Subject: Six-legged walking robot for touring science shows

Hello,

We fit out travelling science shows for museums and schools. For a client's tour we need a remote-controlled six-legged walking robot that looks like an ant. The public should be able to follow the movement by eye, from the motors to the feet. We would take about 20 a year.

It must walk forwards and backwards and turn on the spot, cross a 2 m stage within a minute, and lift every foot over mat edges and taped cables up to 10 mm high. It carries a 100 g camera or sign near the middle of its body. Shows last 45 minutes on one charge. The halls are dry and heated.

Standing, it has to fit our transport cases, which are 450 × 450 × 200 mm inside. Presenters carry several at once, so please stay under 1 kg without the camera.

Our chargers and spare packs are for 4.8 V NiMH, and the charging leads end in a three-pin servo plug at 2.54 mm pitch. Our two-channel 41 MHz transmitters, for speed and steering, stay in use; their receiver measures 19 × 34 × 12 mm. A presenter must be able to cut power to all the motors with one switch on the robot.

This is a middle-priced product: school budgets count, but it has to survive a season. Replacement motors and joints should be on sale in any model shop.

The robots will be built by a small workshop that cuts plastic sheet and turns small parts. It has no budget for moulds, and one person assembles each robot with hand tools.

Regards,
Exhibits purchasing

**Design reasoning**

**What the feet must carry**

I plan for 920 g plus the 100 g load, so 1.02 × 9.81 = 10.0 N. The robot walks on three feet at a time: one middle foot and the two corner feet opposite. The middle foot stands 177 mm from the centre line and the corner feet about 137 mm. The middle foot therefore takes 10.0 × 137/314 = 4.4 N, and each corner foot 2.8 N.

**1. Three motors, none on a leg**

Two motors per leg make twelve. At 44 g each, that adds nearly 400 g and brings the robot to about 1.3 kg, over the limit. A single motor is lighter, but it moves both sides in step and can't turn on the spot. Three standard servos do the job: one swings the left legs, one the right, and one does the lifting. Open pushrods carry the motion, so the public sees all of it.

**2. One horn swings three legs**

- Each side servo has a two-armed horn with 15.5 mm arms. The inner arm drives both corner legs and the outer arm drives the middle leg the opposite way, as the tripod gait needs.
- The rods act 25 mm from the leg pivots. A servo turn of ±30° gives ±18° at the leg, and 2 × 100 × sin 18° = 62 mm of stride.
- Two strides in a 2.4 s cycle give 52 mm/s before slip.
- I allow 1.5 N of push at each planted corner foot, just over half the weight on it. That makes 300 N mm for two legs. Those legs lean 10°, which shortens the rods' lever to 24.6 mm, so the servo needs 300 × 15.5/24.6 = 189 N mm. It stalls at 600, and I count a third of that, 200 N mm, as steady.

**3. Lifting by tipping the body**

- Only the middle legs have a lift hinge. One crank rocks them in opposition: the lowered foot tips the body, and the corner feet beside it leave the floor. A lift servo for each middle leg would raise the stall current from 4.2 to 5.6 A, past the pack's 5 A fuse, for two motions that are always opposite.
- At 45° of servo turn the lowered leg goes down about 8.4°. Its foot drops 15 mm at the ends of the stride, and the corner feet rise about 13 mm.
- The foot load gives 4.4 × 112 = 490 N mm at the hinge. I design for 700; the other 210 cover friction and uneven load. The crank is 12.5 mm and the lift post stands 45.6 mm above the hinge, so the servo needs 700 × 12.5/45.6 = 192 N mm of its 200.
- The post's height matters. If the crank sat 16 mm lower, with the servo straight on the deck, the demand would be 296 N mm. Hence the 16 mm risers, which also bring the crank level with the post links.

**4. The lift servo at the tail**

The crank turns on a free idler near the middle legs. The servo stands 74.5 mm behind it and drives it through two parallel rods. A servo directly under the crank would save the idler, a disc and two rods. I accept them because the drive is then in plain view, and because 44 g moves aft against the battery and head.

**5. One 10 mm plate**

Two thin decks on spacers would have no edge thick enough for the hinge studs. A single 10 mm ABS plate takes 3.1 mm holes in its edge and gives the leg posts a deep seat. Pockets 6 mm deep from below save about 50 g. Legs, carriers, risers, socket post and head come from the same sheet.

**6. Legs on fixed posts**

- Each leg turns on a 7075 aluminium sleeve, pressed into the plate or a carrier and clamped by an M4 bolt. At 0.5 N m the clamp is 0.5/(0.2 × 0.004) = 625 N. A thick 12 mm washer spreads this to 8.4 MPa on the ABS.
- The journal is 0.5 mm longer than the leg's boss, so the top nut can be tight while the leg stays free.
- With 0.08 mm of play over 21 mm, the foot moves about 0.4 mm.

**7. Carriers for the middle legs**

Each middle leg stands on a small carrier, hung between two ball links 47 mm apart. The rod that swings the leg runs fore and aft, so lifting moves its ball across the rod and barely disturbs the swing.

**8. Rods and their screws**

- Short rods are 2.5 mm stainless steel. The rod to the front leg spans 193 mm; as bare 2.5 mm wire it would buckle near 98 N, under twice the 55 N that a stalled servo can push at 45°. It gets a 5 × 3 mm carbon tube, glued on.
- The corner-leg balls are stacked on one M2.5 screw of grade 10.9. I estimate 660 MPa at stall, against 900. An M2 core would see about twice that and fail.
- Horns are acetal, turned and broached for the 25-tooth spline. At 20 robots a year a drilling jig pays, and a mould doesn't.

**9. Power and wires**

- A flat 2000 mAh pack lies across the deck, with the receiver on foam above it. A 5 A slide switch at the right edge cuts the whole supply; three stalled servos draw 4.2 A.
- A small board turns speed and steering into the gait. Its charge pump keeps the controller and receiver at 5 V while the servo rail sags. The model doesn't show these chips yet.
- No wire goes to a leg. Servo leads are tied along the body, and the charging pair runs under the plate to a shrouded socket at the nose.

**10. A clear bridge for the camera or sign**

- The idler and crank fill the middle of the deck, and the crank's screws reach 55.6 mm above it. The load therefore stands on a bridge with 60 mm spacers, which clears the screws by 4.4 mm.
- The bridge is 3 mm clear polycarbonate, so that the crank shows through it. With spacers and screws it adds about 30 g.
- Wires and the switch take the right front corner, so there are three spacers. The load's hole, 4 mm ahead of the robot's middle, lies inside their triangle.
- A knurled 1/4-inch camera screw is to come with each robot; it isn't in the model yet. Its head, at most 15 mm wide, hangs ahead of the crank. A sign's foot is drilled for the same screw.

**Making**

- Rout the ABS pieces, then ream and edge-drill them in jigs.
- Turn and broach the horns; drill both discs in one jig so that their holes match.
- Rout the crank's two plates from acetal sheet, and the bridge from clear polycarbonate. Etch, solder and flash the gait board.
- Turn the sleeves, long rods and mast; cut and thread the short rods; bend the cross rods and aerial stay.
- Buy servos, idler, ball links, ferrules, pack, receiver, switch, spacers and fasteners.

**Assembly**

1. Slide in the side servos. Glue the dowelled risers, then fit the lift servo and idler.
2. Tie down battery, switch and receiver; thread the charging pair; fit the board.
3. Lock the ball screws in the horns on the bench, then fit the horns with the servos centred.
4. Press in the corner sleeves, tighten their bolts, and add legs and rods.
5. Fit both discs, with the crank and cross rods, set to length, already on the rocker disc, and join them with the centre rods.
6. Build each carrier with its leg. Glue the near hinge stud, slide the carrier over the cross rod's end, then fit the far link before its epoxy sets. Add the middle legs' swing rods, and check that all six feet touch the floor.
7. Fit mast, socket, head and aerial.
8. Screw the three spacers to the deck from below, then the bridge to the spacers.

For service, a corner leg comes off with its tab screw and one nut. A middle leg takes longer, because its post link must come off first.

**Check against the brief**

- Case: met; 387 × 375 × 154 mm standing, over feet, aerial and head.
- Mass under 1 kg: estimated at 920 g; to be weighed.
- 100 g load: not shown yet. The bridge carries it 4 mm ahead of the middle. The servos' margins, 4% at the lift and 6% at the swing, rest on my guesses of steady torque, push and friction. Torque and heating are to be measured under load; if they fall short, stronger servos are needed.
- 2 m in a minute: 39 s calculated; slip to be tested.
- 10 mm obstacles: about 13 mm calculated; to be tested with play and bending.
- Walking both ways and turning: provided by separate side servos; turning on grippy floors to be tested.
- 45 minutes: at a third of stall current, 2000/1430 = 1.4 h; to be tested.
- Pack voltage, charging plug, receiver and single switch: met, with 4.8 V NiMH, three pins at 2.54 mm, 19 × 34 × 12 mm and one switch ahead of all servos. Range with the wound aerial is to be tested. Question to the buyer: what size and plug have the spare packs? Ours is 58 × 50 × 14.5 mm with a micro plug. Changing the pack means cutting two cable ties.
- Visible movement: met without a camera or sign, as all rods lie open; to be checked with one, as it hides part of the crank from above.
- No moulds: met; made pieces are cut, turned, bent or etched. Ask the workshop if it can broach and etch; if not, horns and boards must be ordered out.
- One assembler with hand tools: to be tried on the first robot.
- Model-shop spares: met for the servos, a standard size; to be checked for the idler and the six kinds of ball link; missed for the leg pivots, whose sleeves and legs come from the workshop. Question to the buyer before release: would spare sleeves and legs supplied with each robot do instead, at the price of making them? If not, the pivot must change. The model still has the present leg pivots.
- A season's wear in dry, heated halls: to be tested.
- Price: not costed; due before release.
- Ant's looks: six legs and a jawed head are drawn; the buyer has yet to judge.

**Weak spots still open**

- ABS creeps. I expect the pivot clamp to fall to about 250 N, against 205 N needed; retightening is to be tested. If that can't hold 205 N, the washer must be wider.
- There are no mechanical stops. The controller limits the lift to 48°, and the crank links meet the disc's nuts at 54°. Stops must be added, or a stall against the nuts shown to be harmless.
- If a foot jams near the end of its down stroke, the crank's lever on the rod shrinks to 3.3 mm. Stall then puts 600/3.3 = 180 N into the cross rod, which bends it. It needs a thicker rod or a link that yields first; the model has neither.

design.py (build123d, millimetres) builds the pieces and their assembly, and ends with product, the parts list, where each made piece names the folder of its shop programs. Its other words: bodies: what moves as one, the first standing still; joins: how the copies of a body hold; joints: a tree, each at 0 in the pose drawn; loops: pins that close a linkage; cables: drawn only; order: each copy with the way it comes from, and how far; show: about six seconds of the product at work; carries: the load of its use; yearly: how many are made in a year; spec: the ratings, loads, sizes and flows of such a product; drives: what moves each axis; tools: tool points with their payload; balances: it walks, flies, swims or balances. Part 1 of 2:

FILE: design.py
"""A six-legged ant that walks on three hobby servos and a set of pushrods."""

import math

from build123d import *


UP, DOWN, RIGHT, LEFT, AHEAD, BACK = (0, 0, 1), (0, 0, -1), (1, 0, 0), (-1, 0, 0), (0, 1, 0), (0, -1, 0)
ON_FACE = (Align.CENTER, Align.CENTER, Align.MIN)
UNDER_FACE = (Align.CENTER, Align.CENTER, Align.MAX)

# Sheet and screws
SHEET = 10
SHEET_TOLERANCE = 0.4  # either way, as extruded
CORNER_R = 2  # smallest inside corner of a routed outline
M2_CLEAR, M3_CLEAR, M4_CLEAR, M5_CLEAR = 2.2, 3.2, 4.2, 5.2
M3_FREE = 3.4  # ISO 273 medium, where a screw passes several pieces
M2_NUT, M2_5_NUT, M3_NUT, M4_NUT, M5_NUT = 1.6, 2, 2.4, 3.2, 4.7  # heights, without a nylon collar
M2_THIN, M2_5_THIN, M5_THIN = 1, 1.25, 2.5
M2_5_WASHER, M3_WASHER, M5_WASHER = 0.5, 0.5, 1  # thicknesses
INSERT_D, INSERT_L = 4, 6  # heat-set M3, set flush; the hinge balls and the tabs' studs are tightened on it, metal on metal

# Leg: x outward from its pivot, z up from its underside
LEG_DEPTH = 8
TAB_END, TAB_BALL = 30, 25
LEG_ROOT, LEG_PEAK, LEG_KNEE = (14, 0), (42.5, 13), (73, 9)
SHIN_ANGLE, SHIN = 26, 52  # from upright; from the knee to the ferrule's mouth
BOSS_W, BOSS_H, BOSS_R = 11, 21, 8
PEAK_R, KNEE_R = 10, 8
PIVOT_BORE, LEAD_IN = 6.5, 0.4  # reamed; chamfer at a bore's mouth

# Rubber ferrule
FOOT_MOUTH, FOOT_SOLE, FOOT_H, FOOT_R = 16, 20.5, 20, 2
FOOT_GRIP, FOOT_SQUEEZE = 14, 0.5  # depth of the leg in it and its stretch a side

# Pivot: a flanged sleeve, pressed into the chassis or carrier and tapped for the bolt, which clamps the plate between the flange and a thick washer
# Bolt and nut are each tightened to 0.5 N m: 625 N, 8.4 MPa on the plate; 205 N of it keeps the flange seated under a step's 415 N mm
WIDE_WASHER_D, WIDE_WASHER_T = 14, 0.8  # the washer over the leg, and the sleeve's flange under it
THICK_WASHER_D, THICK_WASHER_T = 12, 1.6  # DIN 7349, under the bolt's head
END_PLAY = 0.5  # outlasts the routed boss's tolerance
SLEEVE_D, SLEEVE_L, SLEEVE_CHAMFER = PIVOT_BORE - 0.08, BOSS_H + END_PLAY, 0.2  # the journal
BOLT_D, BOLT_WELL_D, BOLT_WELL = 4, THICK_WASHER_D + 1, 3  # the bolt, and the well for its head and washer
SLEEVE_SEAT, SLEEVE_PRESS = 7, 0.04  # reamed seat and interference
SPIGOT_GAP = 2 * SHEET_TOLERANCE  # the spigot ends short of the washer even in the thinnest sheet
SPIGOT_D, SPIGOT_L = SLEEVE_SEAT + SLEEVE_PRESS, SHEET - BOLT_WELL - SPIGOT_GAP
SLEEVE_TOP, SLEEVE_BORE_L = WIDE_WASHER_T + SLEEVE_L, 19  # clear of the bolt so deep, and tapped M4 below

# Height of the chassis's top face: the rim of each ferrule touches the floor
SHIN_SIN, SHIN_COS = math.sin(math.radians(SHIN_ANGLE)), math.cos(math.radians(SHIN_ANGLE))
ANKLE = (LEG_KNEE[0] + SHIN * SHIN_SIN + LEG_DEPTH / 2 * SHIN_COS, LEG_KNEE[1] - SHIN * SHIN_COS + LEG_DEPTH / 2 * SHIN_SIN)
LEG_Z = (FOOT_H - FOOT_R) * SHIN_COS + (FOOT_SOLE / 2 - FOOT_R) * SHIN_SIN + FOOT_R - ANKLE[1]
DECK = LEG_Z - WIDE_WASHER_T - END_PLAY / 2

# Chassis: y toward the head, z = 0 on its top face
PIVOT_X, PIVOT_Y, SPLAY = 39, 132, 10  # the corner legs, and their lean away from the middle
WAIST = 44.5
END_X, END_Y, END_LOBE = 54, 147, 28
NOSE_W, NOSE_Y, NOSE_R = 46, 177, 10
NOTCH_X, NOTCH_W, NOTCH_R = 32.5, 39, 14  # room for the middle carriers
BLEND_R = 3.5
SEAM_DEPTH = 0.3  # the line down the middle of the tail's edge
POCKET_DEPTH, POCKET_R = 6, 5
POCKETS = [(-16, 16, -121, 20), (-36, 36, 32, 75), (-38, -6, 83, 119), (6, 38, 83, 119)]  # x0, x1, y0, y1 from below
LEAD_HOLE_AT, LEAD_HOLE = (1, -48), (30, 10)

# Middle carrier: x outward from the lift hinge
HINGE_X, MID_X = 64.5, 77
CARRIER_IN, CARRIER_STEP, CARRIER_W, CARRIER_LOBE = 19, 5.5, 40, 15
INSERT_HOLE = 7.5  # depth of the hole for a hinge insert
STUD_D, STUD_L, STUD_IN, STUD_HOLE = 3, 25, 13.5, 3.1  # a hinge stud is set in epoxy, on the floor of its hole

# Standard servo: z = 0 under its ears, the output on the z axis, the long end at -x
SERVO_L, SERVO_W, SERVO_UP, SERVO_DOWN, SERVO_SHORT = 40.4, 20, 10, 26.7, 10.1
SERVO_MID = SERVO_SHORT - SERVO_L / 2
EARS_L, EAR_T, EAR_PITCH, EAR_GAP = 54.5, 2.5, 49.5, 10
EAR_XS = (SERVO_MID + EAR_PITCH / 2, SERVO_MID - EAR_PITCH / 2)
COLLAR_D, COLLAR_H = 13, 1.6
SPLINE_D, SPLINE_ROOT, SPLINE_TEETH, SPLINE_TOP = 5.9, 5.4, 25, 15.4
SPLINE_THREAD = 8  # M3
GROMMET_D, GROMMET_H = 6.4, 1  # on each ear hole
EAR_TOP = EAR_T + GROMMET_H
LEAD_Z, BOOT = 4 - SERVO_DOWN, (3, 4.5, 3)  # the lead and its strain relief
WINDOW_PLAY = 0.6
WINDOW = (SERVO_W + WINDOW_PLAY, SERVO_L + WINDOW_PLAY)
EAR_PILOT = 2.3  # for a 2.9 tapping screw
SIDE_SERVO = (33.5, -65)
LIFT_Y, ROCKER_Y = -96, -21.5  # the lift servo, and the idler under the rocker disc
RISER_H = 16
RISER_DOWELS, DOWEL_D, DOWEL_L, DOWEL_IN = [(-7.5, 2.5), (7.5, 2.5)], 2, 8, 4.5  # two dowels, glued so deep into a riser's foot, locate it on the deck
DOWEL_SEAT, DOWEL_FREE = 2.05, 2.1  # their holes in riser and chassis
LEAD_WAY, LEAD_GROOVE, LEAD_NOTCH = 5, 7.5, 8.5  # width, and depths in riser and chassis: the lift servo goes in and out with its boot and its lead turned up; the idler has the same risers
EAR_TIE_X, EAR_TIE_HOLE = 5.5, 2.9  # on either side of that way
SERVO_STALL, SERVO_SPEED = 0.6, 300  # N m and degrees a second at 4.8 V
SERVO_AMPS, STEADY = 1.4, 1 / 3  # at stall; the part of its stall torque that a servo gives for good
SWING_TURN, LIFT_TURN = 45, 48  # the controller's limits at the servos
STRIDE_TURN, STEP_TURN = 30, 45  # what walking uses of them; a step lifts a middle foot 25 mm
LEG_SWING, LEG_LIFT = 28, [-8.6, 13.3]  # what the rods make of them; a leg swings 3 degrees less one way

# Horns and crank; a horn fits the 25-tooth servo spline, and its holes are drilled in a jig that holds it by that spline
HORN_TOP, HORN_FOOT, HORN_HUB = 16.6, SERVO_UP + COLLAR_H + 0.4, 9
SPLINE_PLAY, SPLINE_MOUTH = 0.01, 6  # a side; across the chamfer at its mouth
RELIEF_D, RELIEF_W = 6.2, 0.6  # the broach runs out into it
HORN_PLAY = 0.1  # of a screw in its hole
HORN_R, HORN_TIP, ARM_T = 15.5, 6, 3
DISC_D, ROCKER_D, DISC_R, DISC_T = 30, 32, 9, 2
DISC_BACK = 1  # the discs' balls stand behind the axis, so that the crank links clear their nuts to 54 degrees
SPARE_R = 8  # two spare holes in the rocker disc
CRANK_R, CRANK_X = 12.5, 4.1
CRANK_L, CRANK_W, CRANK_CORNER, CRANK_BLOCK_T, CRANK_CAP_T = 17, 7, 1.5, 5, 4
CRANK_PILOT = 1.7  # the crank screws form their own thread in the cap, which locks them

# Ball links: ball, its bore, its length over the collars, eye, eye's width, shank, thread; from the ball's centre to the shank's end and to its hole's floor
# A link's hole is moulded undersize, so that the nylon locks the rod's setting; it is drawn as tapped
ROD_D = 2.5
HORN_LINK = dict(ball=5, bore=2, over=5, eye=7, wide=3, shank=5, thread=ROD_D, length=17, solid=5)
STACK_LINK = dict(HORN_LINK, bore=2.5)  # two of them share one screw, which must bear the servo's stall
CRANK_LINK = dict(HORN_LINK, over=6, shank=4.5, length=20.5)
LEG_LINK = dict(ball=6, bore=3, over=7, eye=8.5, wide=3.4, shank=5, thread=ROD_D, length=17, solid=5)
HINGE_LINK = dict(LEG_LINK, shank=5.5, thread=STUD_D, solid=6)
POST_LINK = dict(LEG_LINK, bore=ROD_D, over=6, shank=6, thread=4, length=17.5, solid=7.5)
ARM_BALLS = [(-HORN_R, 0, HORN_LINK["bore"]), (HORN_R, 0, STACK_LINK["bore"])]  # x, y, screw
DISC_BALLS = [(e * DISC_R, -DISC_BACK, HORN_LINK["bore"]) for e in (-1, 1)]
ROCKER_HOLES = DISC_BALLS + [(x, y, CRANK_LINK["bore"]) for e in (-1, 1) for x, y in ((e * CRANK_X, CRANK_R), (0, e * SPARE_R))]
HINGE_Y = (CARRIER_W + HINGE_LINK["over"]) / 2
TAB_SEAT = 4  # a tall nut under the tab's ball keeps the screw's tip off the deck and the long rod off the battery

SIDE_ROD_L, CENTRE_ROD_L, LONG_ROD_L = 48, 58, 176
ROD_THREAD, ROD_CHAMFER = 11, 0.3
TUBE_D, TUBE_BORE, TUBE_L = 5, 3, 155  # stock tube, used as bought
LONG_ROD_D, ROD_RUNOUT = 2.7, 1  # leaves 0.15 a side for epoxy in the tube; its ends are turned down so far past their threads
CROSS_IN, CROSS_BEND_R, CROSS_PAST = 11, 3.5, 11  # inner end from the crank ball, bend, end beyond the post
CROSS_RUN, CROSS_STEP = MID_X - CRANK_X, -(ROCKER_Y + CRANK_R)

# Head: x from the mast toward the jaws, z from its seat
MAST_Y, MAST_D, MAST_CHAMFER = 162, 5, 0.4
HEAD_SEAT, HEAD_TURN = 65, 220  # above the deck; from +x
HEAD_SOCKET, MAST_PLAY = 16, 0.1
MAST_FOOT, MAST_THREAD = 19, 24  # below the deck's top; threaded M5 for a nut on each side of the chassis
JAWS = [(99.5, -24.5), (96.5, -27.5), (85, -23), (83, -15), (73.5, -12.5), (70.5, -20.5), (79.5, -28)]
CHIN = [(59.5, -21.5), (37, -9)]
THROAT = (22, 0)
SKULL_R, CROWN = 16, (48, 24)
BROW = [(86.5, 0.5), (95, -11)]
TOOTH_GAP = [(69.5, -14), (66.5, -2), (61, -1.5), (59, -9.5)]

# Battery, receiver, switch
CELL_D, CELL_L, CELLS, BATTERY_Y = 14.5, 50, 4, 53.5
BATTERY_W = CELLS * CELL_D
RECEIVER, RECEIVER_Y, RECEIVER_TIES = (19, 34, 12), 60, (46, 64)
RECEIVER_PORTS, RECEIVER_PORT_DEPTH = [(-4.5, 69.5), (-4.5, 73)], 9
TAPE, TAPE_YS = (18, 4, 1.5), (49.5, 59, 72)  # pads on the receiver, as squeezed from 2 mm; the ties pass beside them
RECEIVER_Z, STRAP_X = CELL_D + TAPE[2], 2.5  # above the deck; a lengthwise tie holds receiver and pack to the chassis
SWITCH, SWITCH_AT, SWITCH_TRAVEL = (18, 24, 8.5), (40.5, 50), 5
KNOB = (5, 4, 4)
SWITCH_PLATE, SWITCH_SCREW, SWITCH_SCREW_PITCH = (1.8, 10), (3.6, 1.2), 17  # face plate: thick, high; its screws' heads
TIE_T, TIE_W, WIDE_TIE_W, TIE_HEAD, TIE_TAIL = 1, 2.5, 3.6, (5, 4.7, 3.6), 2.5

# Wires; heights are from the deck
WIRE_D, WIRE_PITCH, POWER_WIRE_D, WIRE_BEND = 1.2, 1.3, 1.6, 3.3  # a bend's radius is so many diameters
LOOM_X, LOOM_LOW, LEAD_TIES = 13.3, 2, (-29, -16, -2)  # the three servo leads lie in a stack beside the idler
CROSSING = (2.5, -46, 14)  # the left servo's lead crosses between the risers, with its slack tied here
LOOM_LANES, LOOM_HIGH, LOOM_TIE = (2, 7), 30, 80  # and in two lanes over the receiver
CHARGE_LOOP, CHARGE_BOW = (47, 56, 22), (31, 59, 19)
CHARGE_DOWN, CHARGE_UP = (39.5, 70), (-10, 158)  # the charging pair passes every rod and tab under the chassis, between these holes
CHARGE_TIES, CHARGE_UNDER = (102, 136), -SHEET - WIRE_PITCH / 2  # tied to the middle rib, under the board
CHARGE_ARCH, MAST_TIE_Z, CHARGE_DIP = 19, 12, 5  # it comes up in a loop, which is tied to the mast, and dips under its socket
POWER_TIE_AT, POWER_RISE = (24, 89), (6, 83)  # the board's pair is tied to the deck under the long rod, and rises well inboard of it
DECK_TIE_PITCH = 6  # between the two holes of such a tie
PACK_RISE, PACK_LOOP, PAIR_TIE_Z = (36, 22, 9), (44, 56, 23), 14.5  # the pack's pair and the charging pair are tied together over the switch
PACK_PLUG, PACK_PIN, PACK_PITCH = (8, 6.2, 3.3), (1, 4), 3  # each half of a micro plug has one pin and one socket

# Charging socket: it stands on the ledge of a post on the nose, and is tied through it
SOCKET, SOCKET_AT = (10.4, 4, 17.5), (13, CHARGE_UP[1], 10.5)
SOCKET_SHROUD, SOCKET_PLAY, SOCKET_PINS = 10, 0.2, 6  # the shroud takes a 3-pin servo plug
POST_W, POST_H, POST_LEDGE = 10, 19, 1.2
POST_TIE = (1, SOCKET_AT[2] + 3.5)  # y from the post's middle, and height, of the tie's hole
POST_DOWELS = [(-2.5, -2.5), (2.5, 2.5)]
POST_AT = (SOCKET_AT[0], SOCKET_AT[1] + SOCKET[1] / 2 - POST_LEDGE + SHEET / 2)

# Bridge for the camera or sign, over the crank and rods
BRIDGE_POSTS = [(-34, -30), (34, -30), (-7, 24)]  # between the rods' sweeps and the wires
BRIDGE_H, BRIDGE_T, BRIDGE_RIM = 60, 3, 6  # the crank screws end 4.4 mm below it
BRIDGE_THREAD = 10  # depth of the M3 thread in each end of a post
CAMERA_AT, CAMERA_HOLE = (0, 4), 6.6  # for a 1/4 inch screw, whose head hangs ahead of the crank

# Gait board; its controller times the three servos, and keeps a trim for the centre and both ends of each
BOARD, BOARD_Y, BOARD_R = (20, 36, 1.6), 110, 1
BOARD_TAIL, BOARD_SHOULDER = (14, 34), 8  # narrower between the front legs' tabs, from this y on
BOARD_SPACER, BOARD_HOLE, BOARD_PILOT = 3, 2.7, 1.7
BOARD_SCREWS = [(0, -24), (0, 38)]
PIN_PITCH, PIN, PIN_HOLE, HEADER_H = 2.54, 0.64, 1, 2.5  # servo connector
SERVO_HEADERS = [(5, -2.3 + 3.7 * k) for k in range(3)]
PLUG = (7.8, 2.6, 14)
POWER_AT, POWER_PITCH, POWER_HOLE, POWER_BODY, POWER_PLUG_H = (0, -16.5), 5, 1.8, (10.2, 5.2, 8), 7  # XT30

# The receiver's connector on the board, JST ZH: it is keyed, takes no servo plug, and its plug fits no servo header
RADIO_AT, RADIO_WAYS, RADIO_PITCH = (-5, 3), 4, 1.5
RADIO_XS = [RADIO_AT[0] + (k - (RADIO_WAYS - 1) / 2) * RADIO_PITCH for k in range(RADIO_WAYS)]  # minus, plus, steering, speed
RADIO_BODY, RADIO_OFFSET, RADIO_WALL, RADIO_FLOOR = (7.5, 3.5, 4.5), -0.45, 0.5, 1  # the shroud stands so far off the row of pins
RADIO_PIN, RADIO_HOLE, RADIO_TAIL, RADIO_PIN_TOP = 0.5, 0.7, 3.4, 4
RADIO_MATED, RADIO_KEY, RADIO_PLAY = 5.6, 3, 0.1  # height with its plug; width of the plug's key
RADIO_WIRE_D = 1  # 26 AWG

# Aerial: x along its tube from the tie
AERIAL_AT, AERIAL_TURN = (11.5, -118, 44), 262  # z above the deck; from +x
AERIAL_TUBE_D, AERIAL_BORE, AERIAL_FROM, AERIAL_TO = 4, 2, -20, 80
AERIAL_WIRE, AERIAL_PITCH, AERIAL_TURNS, WINDING_FROM = 1.3, 2, 37, -7
WINDING_D = AERIAL_TUBE_D + 2 * AERIAL_WIRE
WINDING_TO = WINDING_FROM + AERIAL_TURNS * AERIAL_PITCH
RIB = 0.16  # between the turns
AERIAL_TAIL = [(WINDING_TO, 0), (AERIAL_FROM - 2, 0), (AERIAL_FROM - 7, 3)]  # x, z of the wire's free end
CUFF_D, CUFF_BORE, CUFF_L = 6, 3.5, 12  # stretched over the tube
STAY_D, STAY_R, STAY_BACK, STAY_ON = 1.5, 7, 9, 7  # spring wire, which gives under a knock
STAY_LEAN, STAY_SLANT = 22, 20  # its upper part leans in over the hind rod: angle, length
STAY_OUT, STAY_DROP = STAY_SLANT * math.sin(math.radians(STAY_LEAN)), STAY_SLANT * math.cos(math.radians(STAY_LEAN))
STAY_SIDE = (WINDING_D + STAY_D) / 2
STAY_HOLE = STAY_D + 0.1
AERIAL = Location((AERIAL_AT[0], AERIAL_AT[1], DECK + AERIAL_AT[2]), (0, 0, AERIAL_TURN))
STAY_FOOT = tuple((AERIAL * Pos(-STAY_BACK, STAY_SIDE + STAY_OUT)).position)[:2]

# Holes through the chassis
PIVOTS = [(sx * PIVOT_X, sy * PIVOT_Y) for sx in (-1, 1) for sy in (-1, 1)]
SIDE_EARS = [(s * SIDE_SERVO[0] + e * EAR_GAP / 2, SIDE_SERVO[1] + x) for s in (-1, 1) for x in EAR_XS for e in (-1, 1)]
RISER_EARS = [(e * EAR_GAP / 2, y - EAR_XS[1]) for y in (LIFT_Y, ROCKER_Y) for e in (-1, 1)]
EAR_TIE_HOLES = [(e * EAR_TIE_X, y - EAR_XS[0]) for y in (LIFT_Y, ROCKER_Y) for e in (-1, 1)]
DOWEL_HOLES = [(u, y - SERVO_MID + e * ((WINDOW[1] + SHEET) / 2 + v)) for y in (LIFT_Y, ROCKER_Y) for e in (-1, 1) for u, v in RISER_DOWELS]
LEAD_NOTCH_AT = (0, LIFT_Y - SERVO_MID - WINDOW[1] / 2)  # its mouth
STRAP_HOLES = [(STRAP_X, BATTERY_Y + s * (CELL_L + TIE_T) / 2) for s in (-1, 1)]
BATTERY_TIE_HOLES = [(s * (BATTERY_W + TIE_T) / 2, BATTERY_Y) for s in (-1, 1)]
SWITCH_TIE_HOLES = [(SWITCH_AT[0], SWITCH_AT[1] + s * (SWITCH[1] + TIE_T) / 2) for s in (-1, 1)]
POST_DOWEL_HOLES = [(POST_AT[0] + u, POST_AT[1] + v) for u, v in POST_DOWELS]
CHARGE_TIE_HOLES = [(s * DECK_TIE_PITCH / 2, y) for y in CHARGE_TIES for s in (-1, 1)]
POWER_TIE_HOLES = [(POWER_TIE_AT[0], POWER_TIE_AT[1] + s * DECK_TIE_PITCH / 2) for s in (-1, 1)]
CHASSIS_HOLES = {
    M5_CLEAR: [(0, MAST_Y)],
    M4_CLEAR: [*BATTERY_TIE_HOLES, CHARGE_DOWN, CHARGE_UP],
    M3_FREE: [*RISER_EARS, *SWITCH_TIE_HOLES, *STRAP_HOLES, *BRIDGE_POSTS],
    EAR_TIE_HOLE: [*EAR_TIE_HOLES, *POWER_TIE_HOLES, *CHARGE_TIE_HOLES],
    EAR_PILOT: SIDE_EARS,
    DOWEL_FREE: [*DOWEL_HOLES, *POST_DOWEL_HOLES],
    BOARD_PILOT: [(x, BOARD_Y + y) for x, y in BOARD_SCREWS],
    STAY_HOLE: [STAY_FOOT, (0, SEAM_DEPTH - END_Y - STAY_HOLE / 2)],
}
RISER_HOLE_Y = (SHEET + WINDOW[1] - EAR_PITCH) / 2  # from the riser's middle, so that its face is flush with the window


def round_corners(sketch, corners):
    """Rounds the corners (x, y, radius) of the sketch that is being built."""
    for x, y, radius in corners:
        fillet(min(sketch.vertices(), key=lambda v: math.hypot(v.X - x, v.Y - y)), radius)


def mitre(before, corner, after, depth):
    """The corner of a strip's far edge, depth to the left of the line before, corner, after."""
    a, b = (Vector(corner) - Vector(before)).normalized(), (Vector(after) - Vector(corner)).normalized()
    far = Vector(corner) + Vector(-a.Y - b.Y, a.X + b.X) * (depth / (1 + a.dot(b)))
    return far.X, far.Y


# Pieces that the shop makes


def chassis_plan():
    with BuildSketch() as outline:
        Rectangle(2 * WAIST, 2 * PIVOT_Y)
        with Locations((0, END_Y - END_LOBE / 2), (0, END_LOBE / 2 - END_Y)):
            SlotOverall(2 * END_X, END_LOBE)
        with Locations((0, (NOSE_Y + PIVOT_Y) / 2)):
            RectangleRounded(NOSE_W, NOSE_Y - PIVOT_Y, NOSE_R)
        round_corners(outline, [(sx * WAIST, sy * (END_Y - END_LOBE), BLEND_R) for sx in (-1, 1) for sy in (-1, 1)])
        round_corners(outline, [(s * NOSE_W / 2, END_Y, BLEND_R) for s in (-1, 1)])
        with Locations(*[(s * (NOTCH_X + NOTCH_W / 2), 0) for s in (-1, 1)]):
            RectangleRounded(NOTCH_W, NOTCH_W, NOTCH_R, mode=Mode.SUBTRACT)
        with Locations(*[(s * (SIDE_SERVO[0] + SERVO_W / 2), SIDE_SERVO[1] + SERVO_MID) for s in (-1, 1)]):  # side servos: open to the edge
            RectangleRounded(WINDOW[0] + SERVO_W, WINDOW[1], CORNER_R, mode=Mode.SUBTRACT)
        with Locations(*[(0, y - SERVO_MID) for y in (LIFT_Y, ROCKER_Y)]):
            RectangleRounded(*WINDOW, CORNER_R, mode=Mode.SUBTRACT)
        with Locations(LEAD_HOLE_AT):
            RectangleRounded(*LEAD_HOLE, BLEND_R, mode=Mode.SUBTRACT)
    return outline.sketch


def make_chassis():
    plan = chassis_plan()
    with BuildPart() as chassis:
        extrude(plan, amount=-SHEET)
        with BuildSketch(Plane.XY.offset(-SHEET)):
            for x0, x1, y0, y1 in POCKETS:
                with Locations(((x0 + x1) / 2, (y0 + y1) / 2)):
                    RectangleRounded(x1 - x0, y1 - y0, POCKET_R)
        extrude(amount=POCKET_DEPTH, mode=Mode.SUBTRACT)
        with Locations(*[(x, y, -SHEET) for x, y in PIVOTS]):
            Cylinder(BOLT_WELL_D / 2, BOLT_WELL, align=ON_FACE, mode=Mode.SUBTRACT)
        with Locations(*PIVOTS):
            CounterSinkHole(SLEEVE_SEAT / 2, SLEEVE_SEAT / 2 + LEAD_IN, counter_sink_angle=90)
        with BuildSketch():
            with Locations(LEAD_NOTCH_AT):
                SlotOverall(2 * LEAD_NOTCH, LEAD_WAY, rotation=90)
        extrude(amount=-SHEET, mode=Mode.SUBTRACT)
        for d, places in CHASSIS_HOLES.items():
            with Locations(*places):
                Hole(d / 2)
        with Locations(*[Plane((s * WAIST, y, -SHEET / 2), z_dir=(s, 0, 0)) for s in (-1, 1) for y in (-HINGE_Y, HINGE_Y)]):
            CounterSinkHole(STUD_HOLE / 2, STUD_HOLE / 2 + LEAD_IN, STUD_IN, 90)
    return chassis.part


def make_leg():
    tab = (-TAB_END, 0)
    tip = (LEG_KNEE[0] + (SHIN + FOOT_GRIP) * SHIN_SIN, LEG_KNEE[1] - (SHIN + FOOT_GRIP) * SHIN_COS)
    toe = (tip[0] + LEG_DEPTH * SHIN_COS, tip[1] + LEG_DEPTH * SHIN_SIN)
    knee = mitre(LEG_PEAK, LEG_KNEE, tip, LEG_DEPTH)
    peak = mitre(LEG_ROOT, LEG_PEAK, LEG_KNEE, LEG_DEPTH)
    valley = (BOSS_W / 2, peak[1] - (peak[0] - BOSS_W / 2) * LEG_PEAK[1] / (LEG_PEAK[0] - LEG_ROOT[0]))
    with BuildPart() as leg:
        with BuildSketch(Plane.XZ) as profile:
            Polygon(tab, LEG_ROOT, LEG_PEAK, LEG_KNEE, tip, toe, knee, peak, valley, (BOSS_W / 2, BOSS_H), (-BOSS_W / 2, BOSS_H), (-BOSS_W / 2, LEG_DEPTH), (-TAB_END, LEG_DEPTH), align=None)
            round_corners(profile, [(*LEG_PEAK, CORNER_R), (*LEG_KNEE, CORNER_R), (*knee, KNEE_R), (*peak, PEAK_R), (*valley, BOSS_R), (-BOSS_W / 2, LEG_DEPTH, BOSS_R)])
        extrude(amount=SHEET / 2, both=True)
        with Locations(Rot(180, 0, 0)):
            CounterSinkHole(PIVOT_BORE / 2, PIVOT_BORE / 2 + LEAD_IN, counter_sink_angle=90)
        with Locations((-TAB_BALL, 0, LEG_DEPTH)):
            Hole(INSERT_D / 2)
    return leg.part


def make_carrier():
    with BuildPart() as carrier:
        with BuildSketch() as outline:
            with Locations(((CARRIER_STEP - CARRIER_IN) / 2, 0)):
                Rectangle(CARRIER_IN + CARRIER_STEP, CARRIER_W)
            round_corners(outline, [(-CARRIER_IN, s * CARRIER_W / 2, NOTCH_R) for s in (-1, 1)])
            with Locations(((MID_X - HINGE_X) / 2, 0)):
                SlotCenterToCenter(MID_X - HINGE_X, 2 * CARRIER_LOBE)
            round_corners(outline, [(CARRIER_STEP, s * CARRIER_LOBE, BLEND_R) for s in (-1, 1)])
        extrude(amount=SHEET / 2, both=True)
        with Locations((MID_X - HINGE_X, 0, -SHEET / 2)):
            Cylinder(BOLT_WELL_D / 2, BOLT_WELL, align=ON_FACE, mode=Mode.SUBTRACT)
        with Locations((MID_X - HINGE_X, 0, SHEET / 2)):
            CounterSinkHole(SLEEVE_SEAT / 2, SLEEVE_SEAT / 2 + LEAD_IN, counter_sink_angle=90)
        with Locations(*[Plane((0, s * CARRIER_W / 2, 0), z_dir=(0, s, 0)) for s in (-1, 1)]):
            Cylinder(INSERT_D / 2, INSERT_HOLE, align=UNDER_FACE, mode=Mode.SUBTRACT)
    return carrier.part


def riser_block(hole_x, hole, groove=0):
    """The face toward the servo is at -y."""
    with BuildPart() as riser:
        with BuildSketch(Plane.XZ):
            Rectangle(SERVO_W, RISER_H, align=(Align.CENTER, Align.MIN))
        extrude(amount=SHEET / 2, both=True)
        with Locations(*[(e * hole_x, -RISER_HOLE_Y, RISER_H) for e in (-1, 1)]):
            Hole(hole / 2)
        with Locations(*RISER_DOWELS):
            Cylinder(DOWEL_SEAT / 2, DOWEL_IN, align=ON_FACE, mode=Mode.SUBTRACT)
        if groove:
            with Locations((0, -SHEET / 2)):
                Box(LEAD_WAY, groove, RISER_H, align=(Align.CENTER, Align.MIN, Align.MIN), mode=Mode.SUBTRACT)
    return riser.part


def make_riser():
    return riser_block(EAR_GAP / 2, M3_FREE)


def make_lead_riser():
    return riser_block(EAR_TIE_X, EAR_TIE_HOLE, LEAD_GROOVE)


def make_socket_post():
    """The ledge is at -y."""
    with BuildPart() as post:
        with BuildSketch(Plane.XZ):
            Rectangle(POST_W, POST_H, align=(Align.CENTER, Align.MIN))
        extrude(amount=SHEET / 2, both=True)
        with Locations((0, -SHEET / 2, SOCKET_AT[2])):
            Box(POST_W, POST_LEDGE, POST_H, align=(Align.CENTER, Align.MIN, Align.MIN), mode=Mode.SUBTRACT)
        with Locations(Plane.YZ * Pos(*POST_TIE)):
            Hole(EAR_TIE_HOLE / 2)
        with Locations(*POST_DOWELS):
            Cylinder(DOWEL_SEAT / 2, DOWEL_IN, align=ON_FACE, mode=Mode.SUBTRACT)
    return post.part


def spline(play=0):
    """The corners of the 25-tooth servo spline."""
    return [tuple(Vector((SPLINE_ROOT if k % 2 else SPLINE_D) / 2 + play, 0).rotate(Axis.Z, 180 * k / SPLINE_TEETH))[:2] for k in range(2 * SPLINE_TEETH)]


def horn(plan, holes, thick):
    with BuildPart() as part:
        extrude(Pos(0, 0, HORN_TOP) * plan, amount=-thick)
        with Locations((0, 0, HORN_FOOT)):
            Cylinder(HORN_HUB / 2, HORN_TOP - thick - HORN_FOOT, align=ON_FACE)
        with BuildSketch(Plane.XY.offset(SPLINE_TOP)):
            Polygon(*spline(SPLINE_PLAY), align=None)
        extrude(amount=HORN_FOOT - SPLINE_TOP, mode=Mode.SUBTRACT)
        with Locations((0, 0, SPLINE_TOP)):
            Cylinder(RELIEF_D / 2, RELIEF_W, align=UNDER_FACE, mode=Mode.SUBTRACT)
        with Locations(Pos(0, 0, HORN_FOOT) * Rot(180, 0, 0)):
            CounterSinkHole(M3_CLEAR / 2, SPLINE_MOUTH / 2, counter_sink_angle=90)
        for x, y, screw in holes:
            with Locations((x, y, HORN_TOP)):
                Hole((screw + HORN_PLAY) / 2)
    return part.part


def make_servo_arm():
    taper = math.asin((HORN_HUB - HORN_TIP) / 2 / HORN_R)
    root, tip = [(x + d / 2 * math.sin(taper), d / 2 * math.cos(taper)) for x, d in ((0, HORN_HUB), (HORN_R, HORN_TIP))]
    with BuildSketch() as plan:
        Polygon((root[0], -root[1]), (tip[0], -tip[1]), tip, root, align=None)
        with Locations((HORN_R, 0)):
            Circle(HORN_TIP / 2)
        mirror(about=Plane.YZ)
        Circle(HORN_HUB / 2)
    return horn(plan.sketch, ARM_BALLS, ARM_T)


def make_servo_disc():
    with BuildSketch() as plan:
        Circle(DISC_D / 2)
    return horn(plan.sketch, DISC_BALLS, DISC_T)


def make_rocker_disc():
    with BuildSketch() as plan:
        Circle(ROCKER_D / 2)
    return horn(plan.sketch, ROCKER_HOLES, DISC_T)


def crank_plate(thickness, hole):
    with BuildPart() as plate:
        with BuildSketch():
            RectangleRounded(CRANK_L, CRANK_W, CRANK_CORNER)
            with Locations((-CRANK_X, 0), (CRANK_X, 0)):
                Circle(hole / 2, mode=Mode.SUBTRACT)
        extrude(amount=thickness)
    return plate.part


def make_crank_block():
    return crank_plate(CRANK_BLOCK_T, M2_CLEAR)


def make_crank_cap():
    return crank_plate(CRANK_CAP_T, CRANK_PILOT)


def make_bridge():
    with BuildPart() as bridge:
        with BuildSketch():
            Polygon(*BRIDGE_POSTS, align=None)
            offset(amount=BRIDGE_RIM)
            with Locations(*BRIDGE_POSTS):
                Circle(M3_FREE / 2, mode=Mode.SUBTRACT)
            with Locations(CAMERA_AT):
                Circle(CAMERA_HOLE / 2, mode=Mode.SUBTRACT)
        extrude(amount=BRIDGE_T)
    return bridge.part


def make_head():
    with BuildPart() as head:
        with BuildSketch(Plane.XZ) as profile:
            with BuildLine():
                Polyline(*JAWS)
                ThreePointArc(JAWS[-1], *CHIN)
                Polyline(CHIN[1], THROAT, (0, 0))
                ThreePointArc((0, 0), (-SKULL_R, SKULL_R), (0, 2 * SKULL_R))
                ThreePointArc((0, 2 * SKULL_R), CROWN, BROW[0])
                ThreePointArc(*BROW, JAWS[0])
            make_face()
            round_corners(profile, [(*corner, CORNER_R) for corner in JAWS[3:6]] + [(*THROAT, 2 * SKULL_R)])
            Polygon(*TOOTH_GAP, align=None, mode=Mode.SUBTRACT)
            round_corners(profile, [(*corner, CORNER_R) for corner in TOOTH_GAP])
        extrude(amount=SHEET / 2, both=True)
        with Locations(Rot(180, 0, 0)):
            CounterSinkHole((MAST_D + MAST_PLAY) / 2, (MAST_D + MAST_PLAY) / 2 + LEAD_IN, HEAD_SOCKET, 90)
    return head.part


def make_mast():
    with BuildPart() as mast:
        with Locations((0, 0, -MAST_FOOT)):
            Cylinder(MAST_D / 2, MAST_FOOT + HEAD_SEAT + HEAD_SOCKET, align=ON_FACE)
        chamfer(mast.edges().filter_by(GeomType.CIRCLE), MAST_CHAMFER)
    return mast.part


def make_pivot_sleeve():
    """The flange lies on z = 0."""
    with BuildPart() as sleeve:
        Cylinder(SPIGOT_D / 2, SPIGOT_L, align=UNDER_FACE)
        Cylinder(WIDE_WASHER_D / 2, WIDE_WASHER_T, align=ON_FACE)
        Cylinder(SLEEVE_D / 2, SLEEVE_TOP, align=ON_FACE)
        ends = sleeve.edges().filter_by(GeomType.CIRCLE).sort_by(Axis.Z)
        chamfer([ends[0], ends[-1]], SLEEVE_CHAMFER)
        with Locations((0, 0, SLEEVE_TOP)):
            CounterBoreHole(BOLT_D / 2, M4_CLEAR / 2, SLEEVE_BORE_L)  # tapped M4
    return sleeve.part


def pushrod(length):
    """A rod along x about its middle, threaded M2.5 at both ends."""
    with BuildPart() as rod:
        Cylinder(ROD_D / 2, length, rotation=(0, 90, 0))
        chamfer(rod.edges().filter_by(GeomType.CIRCLE), ROD_CHAMFER)
    return rod.part


def make_side_rod():
    return pushrod(SIDE_ROD_L)


def make_centre_rod():
    return pushrod(CENTRE_ROD_L)


def make_long_rod():
    ends = pushrod(LONG_ROD_L)
    with BuildPart() as rod:
        add(ends)
        Cylinder(LONG_ROD_D / 2, LONG_ROD_L - 2 * (ROD_THREAD + ROD_RUNOUT), rotation=(0, 90, 0))
    return rod.part


def bent_wire(d, radius, *corners):
    with BuildPart() as wire:
        with BuildLine() as path:
            FilletPolyline(*corners, radius=radius)
        with BuildSketch(Plane(corners[0], z_dir=Vector(corners[1]) - Vector(corners[0]))):
            Circle(d / 2)
        sweep(path=path.wire())
    return wire.part


def make_cross_rod():
    """From the crank ball at the origin to the post; both ends are threaded M2.5."""
    return bent_wire(ROD_D, CROSS_BEND_R, (CROSS_IN, 0, 0), (CROSS_RUN, 0, 0), (CROSS_RUN, CROSS_STEP + CROSS_PAST, 0))


def make_aerial_stay():
    out = STAY_SIDE + STAY_OUT
    return bent_wire(STAY_D, STAY_R, (-STAY_BACK, out, -AERIAL_AT[2] - SHEET), (-STAY_BACK, out, -STAY_DROP), (-STAY_BACK, STAY_SIDE, 0), (STAY_ON, STAY_SIDE, 0))


def tube(outside, bore, start, end):
    with BuildPart() as part:
        with BuildSketch(Plane.YZ.offset(start)):
            Circle(outside / 2)
            Circle(bore / 2, mode=Mode.SUBTRACT)
        extrude(amount=end - start)
    return part.part


def make_aerial_tube():
    return tube(AERIAL_TUBE_D, AERIAL_BORE, AERIAL_FROM, AERIAL_TO)


def make_gait_board():
    with BuildPart() as board:
        with BuildSketch() as outline:
            with Locations((0, BOARD_SHOULDER)):
                Rectangle(*BOARD[:2], align=(Align.CENTER, Align.MAX))
                Rectangle(*BOARD_TAIL, align=(Align.CENTER, Align.MIN))
            fillet(outline.vertices(), BOARD_R)
            with Locations(*BOARD_SCREWS):
                Circle(BOARD_HOLE / 2, mode=Mode.SUBTRACT)
            with Locations(*SERVO_HEADERS):
                with GridLocations(PIN_PITCH, 0, 3, 1):
                    Circle(PIN_HOLE / 2, mode=Mode.SUBTRACT)
            with Locations(RADIO_AT):
                with GridLocations(RADIO_PITCH, 0, RADIO_WAYS, 1):
                    Circle(RADIO_HOLE / 2, mode=Mode.SUBTRACT)
            with Locations(POWER_AT):
                with GridLocations(POWER_PITCH, 0, 2, 1):
                    Circle(POWER_HOLE / 2, mode=Mode.SUBTRACT)
        extrude(amount=BOARD[2])
    return board.part


# Bought: servos and their linkage


def make_servo_case(boot=True):
    with BuildPart() as case:
        with BuildSketch(Plane.XY.offset(-SERVO_DOWN)):
            with Locations((SERVO_MID, 0)):
                RectangleRounded(SERVO_L, SERVO_W, 1.5)
        extrude(amount=SERVO_DOWN + SERVO_UP)
        chamfer(case.edges().group_by(Axis.Z)[-1] + case.edges().group_by(Axis.Z)[0], 0.6)
        for z in (-3, 3 - SERVO_DOWN):  # seams between gear cover, middle and lid
            with BuildSketch(Plane.XY.offset(z)):
                with Locations((SERVO_MID, 0)):
                    Rectangle(SERVO_L + 1, SERVO_W + 1)
                    RectangleRounded(SERVO_L - 0.5, SERVO_W - 0.5, 1.3, mode=Mode.SUBTRACT)
            extrude(amount=0.3, mode=Mode.SUBTRACT)
        with BuildSketch():
            with Locations((SERVO_MID, 0)):
                RectangleRounded(EARS_L + 1.5, SERVO_W - 1, 2)
        extrude(amount=EAR_T)
        with Locations((SERVO_MID, 0, EAR_TOP)):  # grommets with their eyelets, drawn as one with the ears
            with GridLocations(EAR_PITCH, EAR_GAP, 2, 2):
                Cylinder(GROMMET_D / 2, GROMMET_H, align=UNDER_FACE)
                Hole(M3_CLEAR / 2, EAR_TOP)
        if boot:
            with Locations((SERVO_SHORT, 0, LEAD_Z)):
                Box(*BOOT, align=(Align.MIN, Align.CENTER, Align.CENTER))
        with BuildSketch(Plane.XY.offset(SERVO_UP)):  # collar and raised gear cover
            Circle(COLLAR_D / 2)
        extrude(amount=COLLAR_H)
        with BuildSketch(Plane.XY.offset(SERVO_UP)):
            with Locations((SERVO_MID - 4.5, 0)):
                RectangleRounded(SERVO_W, SERVO_W - 3, 2)
            with Locations((SERVO_MID - 11.5, 0)):
                Circle(COLLAR_D / 2)
        extrude(amount=COLLAR_H - 0.6)
        with Locations((0, 0, SERVO_UP + COLLAR_H)):
            Cylinder(SPLINE_D / 2 + 0.03, 6, align=UNDER_FACE, mode=Mode.SUBTRACT)
        with Locations((SERVO_MID, 0, -SERVO_DOWN)):  # the four case screws' heads, in their wells
            with GridLocations(SERVO_L - 6, SERVO_W - 6, 2, 2):
                Cylinder(1.9, 1.4, align=ON_FACE, mode=Mode.SUBTRACT)
                with Locations((0, 0, 0.2)):
                    Cylinder(1.6, 1.2, align=ON_FACE)
                    Box(2, 0.5, 0.7, align=ON_FACE, mode=Mode.SUBTRACT)
                    Box(0.5, 2, 0.7, align=ON_FACE, mode=Mode.SUBTRACT)
    return case.part


def make_servo_output():
    with BuildPart() as output:
        with Locations((0, 0, SERVO_UP + COLLAR_H)):
            Cylinder(SPLINE_D / 2, 5.95, align=UNDER_FACE)
        with BuildSketch(Plane.XY.offset(SERVO_UP + COLLAR_H)):
            Polygon(*spline(), align=None)
        extrude(amount=SPLINE_TOP - SERVO_UP - COLLAR_H)
        with Locations((0, 0, SPLINE_TOP)):
            Cylinder(1.5, SPLINE_THREAD, align=UNDER_FACE, mode=Mode.SUBTRACT)
    return output.part


def link_socket(ball, eye, wide, shank, thread, length, solid, **_):
    """The ball's centre is the origin, the shank lies along x."""
    with BuildPart() as socket:
        Cylinder(eye / 2, wide)
        fillet(socket.edges().filter_by(GeomType.CIRCLE), wide / 4)
        with BuildSketch():
            Polygon((ball / 2, 0), (length, 0), (length, shank / 2), (eye / 2 + 3, shank / 2), (ball / 2, wide / 2 - 0.1), align=None)
        revolve(axis=Axis.X)
        Sphere(ball / 2 + 0.03, mode=Mode.SUBTRACT)
        with Locations(Plane.YZ.offset(length)):
            Cylinder(thread / 2, length - solid, align=UNDER_FACE, mode=Mode.SUBTRACT)
    return socket.part


def link_ball(ball, bore, over, **_):
    neck = bore / 2 + 0.45
    rise = math.sqrt(ball**2 / 4 - neck**2)
    with BuildPart() as part:
        with BuildSketch(Plane.XZ):
            with BuildLine():
                Polyline((neck, rise), (neck + 0.4, over / 2), (bore / 2 + 0.03, over / 2), (bore / 2 + 0.03, -over / 2), (neck + 0.4, -over / 2), (neck, -rise))
                ThreePointArc((neck, -rise), (ball / 2, 0), (neck, rise))
            make_face()
        revolve(axis=Axis.Z)
    return part.part


def make_ferrule():
    """The mouth is at z = 0; it is drawn as it is before it is stretched over the leg's tip."""
    with BuildPart() as ferrule:
        with BuildSketch(Plane.XZ) as section:
            Polygon((0, 0), (0, -FOOT_H), (FOOT_SOLE / 2, -FOOT_H), (FOOT_SOLE / 2, FOOT_R * 1.5 - FOOT_H), (FOOT_MOUTH / 2, 0), align=None)
            round_corners(section, [(FOOT_SOLE / 2, -FOOT_H, FOOT_R), (FOOT_MOUTH / 2, 0, 0.8)])
        revolve(axis=Axis.Z)
        Box(LEG_DEPTH - 2 * FOOT_SQUEEZE, SHEET - 2 * FOOT_SQUEEZE, FOOT_GRIP, align=UNDER_FACE, mode=Mode.SUBTRACT)
    return ferrule.part


# Bought: electrics


def make_battery():
    """Four AA cells side by side in a shrink sleeve."""
    with BuildPart() as battery:
        with BuildSketch(Plane.XZ):
            with Locations((0, CELL_D / 2)):
                SlotOverall(BATTERY_W, CELL_D)
        extrude(amount=CELL_L / 2, both=True)
        fillet(battery.faces().filter_by(Axis.Y).edges(), 1)
        with Locations(*[Plane((0, s * CELL_L / 2, CELL_D / 2), RIGHT, (0, s, 0)) for s in (-1, 1)]):
            with GridLocations(CELL_D, 0, CELLS, 1):
                Cylinder(CELL_D / 2 - 3, 0.4, align=UNDER_FACE, mode=Mode.SUBTRACT)
    return battery.part


def make_receiver():
    with BuildPart() as receiver:
        Box(*RECEIVER, align=ON_FACE)
        fillet(receiver.edges().filter_by(Axis.Y), 1)
        with Locations(*[(x, y - RECEIVER_Y, RECEIVER[2]) for x, y in RECEIVER_PORTS]):
            Box(*PLUG[:2], RECEIVER_PORT_DEPTH, align=UNDER_FACE, mode=Mode.SUBTRACT)
    return receiver.part


def make_foam_tape():
    with BuildPart() as tape:
        Box(*TAPE, align=ON_FACE)
    return tape.part


def make_switch_body():
    with BuildPart() as body:
        Box(*SWITCH, align=ON_FACE)
        fillet(body.edges().filter_by(Axis.X), 0.8)
        with Locations((SWITCH[0] / 2, 0)):
            Box(SWITCH_PLATE[0], SWITCH[1], SWITCH_PLATE[1], align=(Align.MAX, Align.CENTER, Align.MIN))
        with Locations(Plane.YZ.offset(SWITCH[0] / 2) * Pos(0, SWITCH[2] / 2)):
            with GridLocations(SWITCH_SCREW_PITCH, 0, 2, 1):
                Cylinder(SWITCH_SCREW[0] / 2, SWITCH_SCREW[1], align=ON_FACE)
        with Locations((SWITCH[0] / 2, 0, SWITCH[2] / 2)):
            Box(2 * KNOB[0], KNOB[1] + SWITCH_TRAVEL, KNOB[2] + 0.1, mode=Mode.SUBTRACT)
    return body.part


def make_switch_knob():
    with BuildPart() as knob:
        Box(2 * KNOB[0], KNOB[1], KNOB[2])
        chamfer(knob.faces().sort_by(Axis.X)[-1].edges(), 0.4)
    return knob.part


def make_servo_header():
    with BuildPart() as header:
        Box(3 * PIN_PITCH, PIN_PITCH, HEADER_H, align=ON_FACE)
        with Locations((0, 0, -3)):
            with GridLocations(PIN_PITCH, 0, 3, 1):
                Box(PIN, PIN, 3 + HEADER_H + 6, align=ON_FACE)
    return header.part


def make_servo_plug():
    with BuildPart() as plug:
        Box(*PLUG, align=ON_FACE)
        chamfer(plug.edges().filter_by(Axis.Z).group_by(Axis.Y)[-1], 0.6)  # keyed by two bevels
        with GridLocations(PIN_PITCH, 0, 3, 1):
            Box(PIN, PIN, 7, align=ON_FACE, mode=Mode.SUBTRACT)
    return plug.part


def radio_outline(inset):
    """The room in a JST ZH shroud, with the slot for the key in its wall; the pins stand on y = 0."""
    with BuildSketch() as outline:
        with Locations((0, RADIO_OFFSET)):
            Rectangle(RADIO_BODY[0] - 2 * (RADIO_WALL + inset), RADIO_BODY[1] - 2 * (RADIO_WALL + inset))
            Rectangle(RADIO_KEY - 2 * inset, RADIO_BODY[1] / 2, align=(Align.CENTER, Align.MIN))
    return outline.sketch


def make_radio_socket():
    hollow = radio_outline(0)
    with BuildPart() as socket:
        with Locations((0, RADIO_OFFSET)):
            Box(*RADIO_BODY, align=ON_FACE)
        extrude(Pos(0, 0, RADIO_FLOOR) * hollow, amount=RADIO_BODY[2], mode=Mode.SUBTRACT)
        with Locations((0, 0, -RADIO_TAIL)):
            with GridLocations(RADIO_PITCH, 0, RADIO_WAYS, 1):
                Cylinder(RADIO_PIN / 2, RADIO_TAIL + RADIO_PIN_TOP, align=ON_FACE)
    return socket.part


def make_radio_plug():
    """The board's face is at z = 0."""
    nose = radio_outline(RADIO_PLAY / 2)
    with BuildPart() as plug:
        with Locations((0, RADIO_OFFSET, RADIO_BODY[2])):
            Box(*RADIO_BODY[:2], RADIO_MATED - RADIO_BODY[2], align=ON_FACE)
        extrude(Pos(0, 0, RADIO_BODY[2]) * nose, amount=RADIO_FLOOR + RADIO_PLAY - RADIO_BODY[2])
        with GridLocations(RADIO_PITCH, 0, RADIO_WAYS, 1):
            Cylinder(RADIO_PIN / 2, RADIO_BODY[2], align=ON_FACE, mode=Mode.SUBTRACT)
    return plug.part


def make_charging_socket():
    """Its wires enter at z = 0."""
    with BuildPart() as socket:
        Box(*SOCKET, align=ON_FACE)
        with BuildSketch(Plane.XY.offset(SOCKET[2] - SOCKET_SHROUD)):  # the seam under the shroud
            Rectangle(SOCKET[0] + 1, SOCKET[1] + 1)
            Rectangle(SOCKET[0] - 0.5, SOCKET[1] - 0.5, mode=Mode.SUBTRACT)
        extrude(amount=-0.4, mode=Mode.SUBTRACT)
        with BuildSketch(Plane.XY.offset(SOCKET[2])) as mouth:
            Rectangle(PLUG[0] + SOCKET_PLAY, PLUG[1] + SOCKET_PLAY)
            chamfer(mouth.vertices().group_by(Axis.Y)[-1], 0.6)  # keyed by two bevels
        extrude(amount=-SOCKET_SHROUD, mode=Mode.SUBTRACT)
        with Locations((0, 0, SOCKET[2] - SOCKET_SHROUD)):
            with GridLocations(PIN_PITCH, 0, 3, 1):
                Box(PIN, PIN, SOCKET_PINS, align=ON_FACE)
    return socket.part


def power_outline(inset):
    """The keyed outline of an XT30 connector."""
    with BuildSketch() as outline:
        Rectangle(POWER_BODY[0] - 2 * inset, POWER_BODY[1] - 2 * inset)
        chamfer(outline.vertices().group_by(Axis.X)[0], 1.5 - inset / 2)
    return outline.sketch


def make_power_socket():
    shell, hollow = power_outline(0), power_outline(0.7)
    with BuildPart() as socket:
        extrude(shell, amount=POWER_BODY[2])
        extrude(Pos(0, 0, POWER_BODY[2]) * hollow, amount=-5, mode=Mode.SUBTRACT)
        with GridLocations(POWER_PITCH, 0, 2, 1):
            Cylinder(POWER_HOLE / 2 - 0.1, 3, align=UNDER_FACE)
    return socket.part


def make_power_plug():
    shell, nose = power_outline(0), power_outline(0.7)
    with BuildPart() as plug:
        extrude(shell, amount=POWER_PLUG_H)
        extrude(nose, amount=-5)
    return plug.part

def make_pack_plug():
    """The mating face is at x = 0."""
    with BuildPart() as plug:
        Box(*PACK_PLUG, align=(Align.MAX, Align.CENTER, Align.CENTER))
        fillet(plug.edges().filter_by(Axis.X), 1)
        with Locations(Plane.YZ * Pos(PACK_PITCH / 2, 0)):
            Cylinder(PACK_PIN[0] / 2, PACK_PIN[1], align=ON_FACE)
        with Locations(Plane.YZ * Pos(-PACK_PITCH / 2, 0)):
            Cylinder(PACK_PIN[0] / 2, PACK_PIN[1] + 0.5, align=UNDER_FACE, mode=Mode.SUBTRACT)
    return plug.part


def tie_round(section, side, strap=TIE_W, along=0.0, tail=0):
    """A closed tie round a sketch in the xz plane; its head stands on the plane side."""
    with BuildPart() as tie:
        with BuildSketch(Plane.XZ):
            add(section)
            offset(amount=TIE_T)
            add(section, mode=Mode.SUBTRACT)
        extrude(amount=strap / 2, both=True)
        with BuildSketch(side.offset(TIE_T / 2)):
            with Locations((along, 0)):
                RectangleRounded(TIE_HEAD[0], strap + TIE_HEAD[1] - TIE_W, 1)
        extrude(amount=TIE_HEAD[2] - TIE_T / 2)
        with BuildSketch(side.offset(TIE_HEAD[2])):  # the pawl's window, beside the strap's cut end
            with Locations((along - TIE_T / 2, 0)):
                Rectangle(2 * TIE_T, strap + 0.2)
        extrude(amount=TIE_T - TIE_HEAD[2], mode=Mode.SUBTRACT)
        if tail:
            with Locations(side * Pos(along + 1.2 * TIE_T, 0, TIE_HEAD[2])):
                Box(TIE_T, strap, tail, align=ON_FACE)
    return tie.part


def cable_tie(width, height, radius, strap=TIE_W, head=(0, 1), along=0.0, tail=0):
    """A tie round a rectangle about the origin; its head is on the side that head points to."""
    with BuildSketch() as section:
        RectangleRounded(width, height, radius)
    side = Plane((head[0] * width / 2, 0, head[1] * height / 2), (head[1], 0, -head[0]), (head[0], 0, head[1]))
    return tie_round(section.sketch, side, strap, along, tail)


WEB = SHEET - POCKET_DEPTH
EAR_TIE_H = WEB + RISER_H + EAR_TOP


def make_ear_tie():
    return cable_tie(2 * EAR_TIE_X - TIE_T, EAR_TIE_H, 0.1, along=1.5, tail=TIE_TAIL)


def make_battery_tie():
    return cable_tie(BATTERY_W, CELL_D + WEB, 0.1, WIDE_TIE_W, head=(0, -1))


def make_switch_tie():
    return cable_tie(SWITCH[1], SWITCH[2] + SHEET, 0.1, along=-8)


def make_receiver_strap():
    """Over the receiver, down both ends of the pack and through the chassis: x along the body, z from the deck."""
    top, middle = RECEIVER_Z + RECEIVER[2], RECEIVER_Y - BATTERY_Y
    with BuildSketch() as section:
        Polygon((-CELL_L / 2, -SHEET), (CELL_L / 2, -SHEET), (CELL_L / 2, CELL_D), (middle + RECEIVER[1] / 2, top), (middle - RECEIVER[1] / 2, top), (-CELL_L / 2, CELL_D), align=None)
    return tie_round(section.sketch, Plane((0, 0, -SHEET), RIGHT, DOWN))


def make_receiver_tie():
    """Round the receiver, its strap and the servo leads, which it keeps from pulling on their plugs: z from the receiver's underside."""
    half, loom = RECEIVER[0] / 2, LOOM_HIGH + 1.5 * WIRE_PITCH + 0.1 - RECEIVER_Z
    corners = [(-half, 0), (half, 0), (half, loom), (0, loom), (-half, RECEIVER[2])]
    with BuildSketch() as section:
        Polygon(*corners, align=None)
        round_corners(section, [(*corner, 1) for corner in corners])
    return tie_round(section.sketch, Plane((-half, 0, RECEIVER[2] / 2), UP, LEFT), along=3.5)


def make_slack_tie():
    return cable_tie(3 * WIRE_PITCH + 0.2, WIRE_PITCH + 0.2, 0.5)


def make_lead_tie():
    return cable_tie(3 * WIRE_PITCH + 0.2, len(SERVO_HEADERS) * WIRE_PITCH + 0.2, 0.5)


def make_loom_tie():
    return cable_tie(LOOM_LANES[1] - LOOM_LANES[0] + 3 * WIRE_PITCH + 0.2, 2 * WIRE_PITCH + 0.2, 0.5, head=(-1, 0))


def make_pair_tie():
    return cable_tie(2 * (CHARGE_LOOP[0] - PACK_LOOP[0]), 3 * WIRE_PITCH, 1, head=(1, 0), tail=TIE_TAIL)


CHARGE_TIE_H, POWER_TIE_H = SHEET + WIRE_PITCH, WEB + POWER_WIRE_D + 0.1
MAST_TIE_L = MAST_Y + MAST_D / 2 - CHARGE_UP[1] + WIRE_PITCH
SOCKET_TIE_L = SOCKET[1] + SHEET / 2 - POST_LEDGE + POST_TIE[0] - TIE_T / 2


def make_charge_tie():
    return cable_tie(DECK_TIE_PITCH - TIE_T, CHARGE_TIE_H, 0.1, head=(0, -1))


def make_power_tie():
    return cable_tie(DECK_TIE_PITCH - TIE_T, POWER_TIE_H, 0.1, head=(0, -1))


def make_mast_tie():
    return cable_tie(MAST_D, MAST_TIE_L, MAST_D / 2 - 0.1, head=(-1, 0))


def make_socket_tie():
    return cable_tie(SOCKET[0], SOCKET_TIE_L, 0.1, head=(1, 0))


def make_aerial_tie():
    return cable_tie(WINDING_D + STAY_D, WINDING_D, WINDING_D / 2 - 1.5, WIDE_TIE_W, along=-1)


def make_aerial_winding():
    with BuildPart() as winding:  # the turns are drawn as rings
        with BuildSketch():
            with BuildLine():
                level, half = WINDING_D / 2 - RIB / 2, AERIAL_PITCH / 2
                for k in range(2 * AERIAL_TURNS):
                    x = WINDING_FROM + k * half
                    ThreePointArc((x, level), (x + half / 2, level + RIB / 2 * (-1) ** k), (x + half, level))
                Polyline((WINDING_TO, level), (WINDING_TO, AERIAL_TUBE_D / 2), (WINDING_FROM, AERIAL_TUBE_D / 2), (WINDING_FROM, level))
            make_face()
        revolve(axis=Axis.X)
    return winding.part


def make_aerial_cuff():
    return tube(CUFF_D, CUFF_BORE, 0, CUFF_L)


# Bought: fasteners; a screw's origin is under its head, its shank points down


def cap_screw(d, length):
    head, key = {2: (3.8, 1.5), 3: (5.5, 2.5)}[d]
    with BuildPart() as screw:
        Cylinder(head / 2, d, align=ON_FACE)
        Cylinder(d / 2, length, align=UNDER_FACE)
        ends = screw.edges().filter_by(GeomType.CIRCLE).sort_by(Axis.Z)
        chamfer([ends[0], ends[-1]], d / 10)
        with BuildSketch(Plane.XY.offset(d)):
            RegularPolygon(key / 2, 6, major_radius=False)
        extrude(amount=-0.55 * d, mode=Mode.SUBTRACT)
    return screw.part


def button_screw(d, length):
    head, high, key = {2.5: (4.7, 1.4, 1.5)}[d]
    with BuildPart() as screw:
        with BuildSketch(Plane.XZ) as section:
            Polygon((0, -length), (0.38 * d, -length), (d / 2, 0.12 * d - length), (d / 2, 0), (head / 2, 0), (head / 2, high), (0, high), align=None)
            round_corners(section, [(head / 2, high, 0.85 * high)])
        revolve(axis=Axis.Z)
        with BuildSketch(Plane.XY.offset(high)):
            RegularPolygon(key / 2, 6, major_radius=False)
        extrude(amount=-0.7 * high, mode=Mode.SUBTRACT)
    return screw.part


def cheese_screw(d, length):
    head, high, slot = {3: (5.5, 2, 0.8)}[d]
    with BuildPart() as screw:
        Cylinder(head / 2, high, align=ON_FACE)
        Cylinder(d / 2, length, align=UNDER_FACE)
        ends = screw.edges().filter_by(GeomType.CIRCLE).sort_by(Axis.Z)
        chamfer([ends[0], ends[-1]], d / 10)
        with Locations((0, 0, high)):
            Box(head + 1, slot, high / 2, rotation=(0, 0, 45), align=UNDER_FACE, mode=Mode.SUBTRACT)
    return screw.part


def pan_screw(d, length, pointed=False):
    head, high = {2: (4, 1.6), 2.2: (4.2, 1.8), 2.9: (5.5, 2.4), 3: (5.6, 2.4), 4: (8, 3.1)}[d]
    tip = 0.4 * d if pointed else 0.12 * d
    with BuildPart() as screw:
        with BuildSketch(Plane.XZ) as section:
            Polygon((0, -length), (d / 2 - tip, -length), (d / 2, tip * (1 + pointed) - length), (d / 2, 0), (head / 2, 0), (head / 2, high), (0, high), align=None)
            round_corners(section, [(head / 2, high, 0.55 * high)])
        revolve(axis=Axis.Z)
        with Locations(*[Location((0, 0, high), (0, 0, a)) for a in (0, 90)]):
            Box(head / 2, d / 5, high * 0.6, align=UNDER_FACE, mode=Mode.SUBTRACT)
    return screw.part
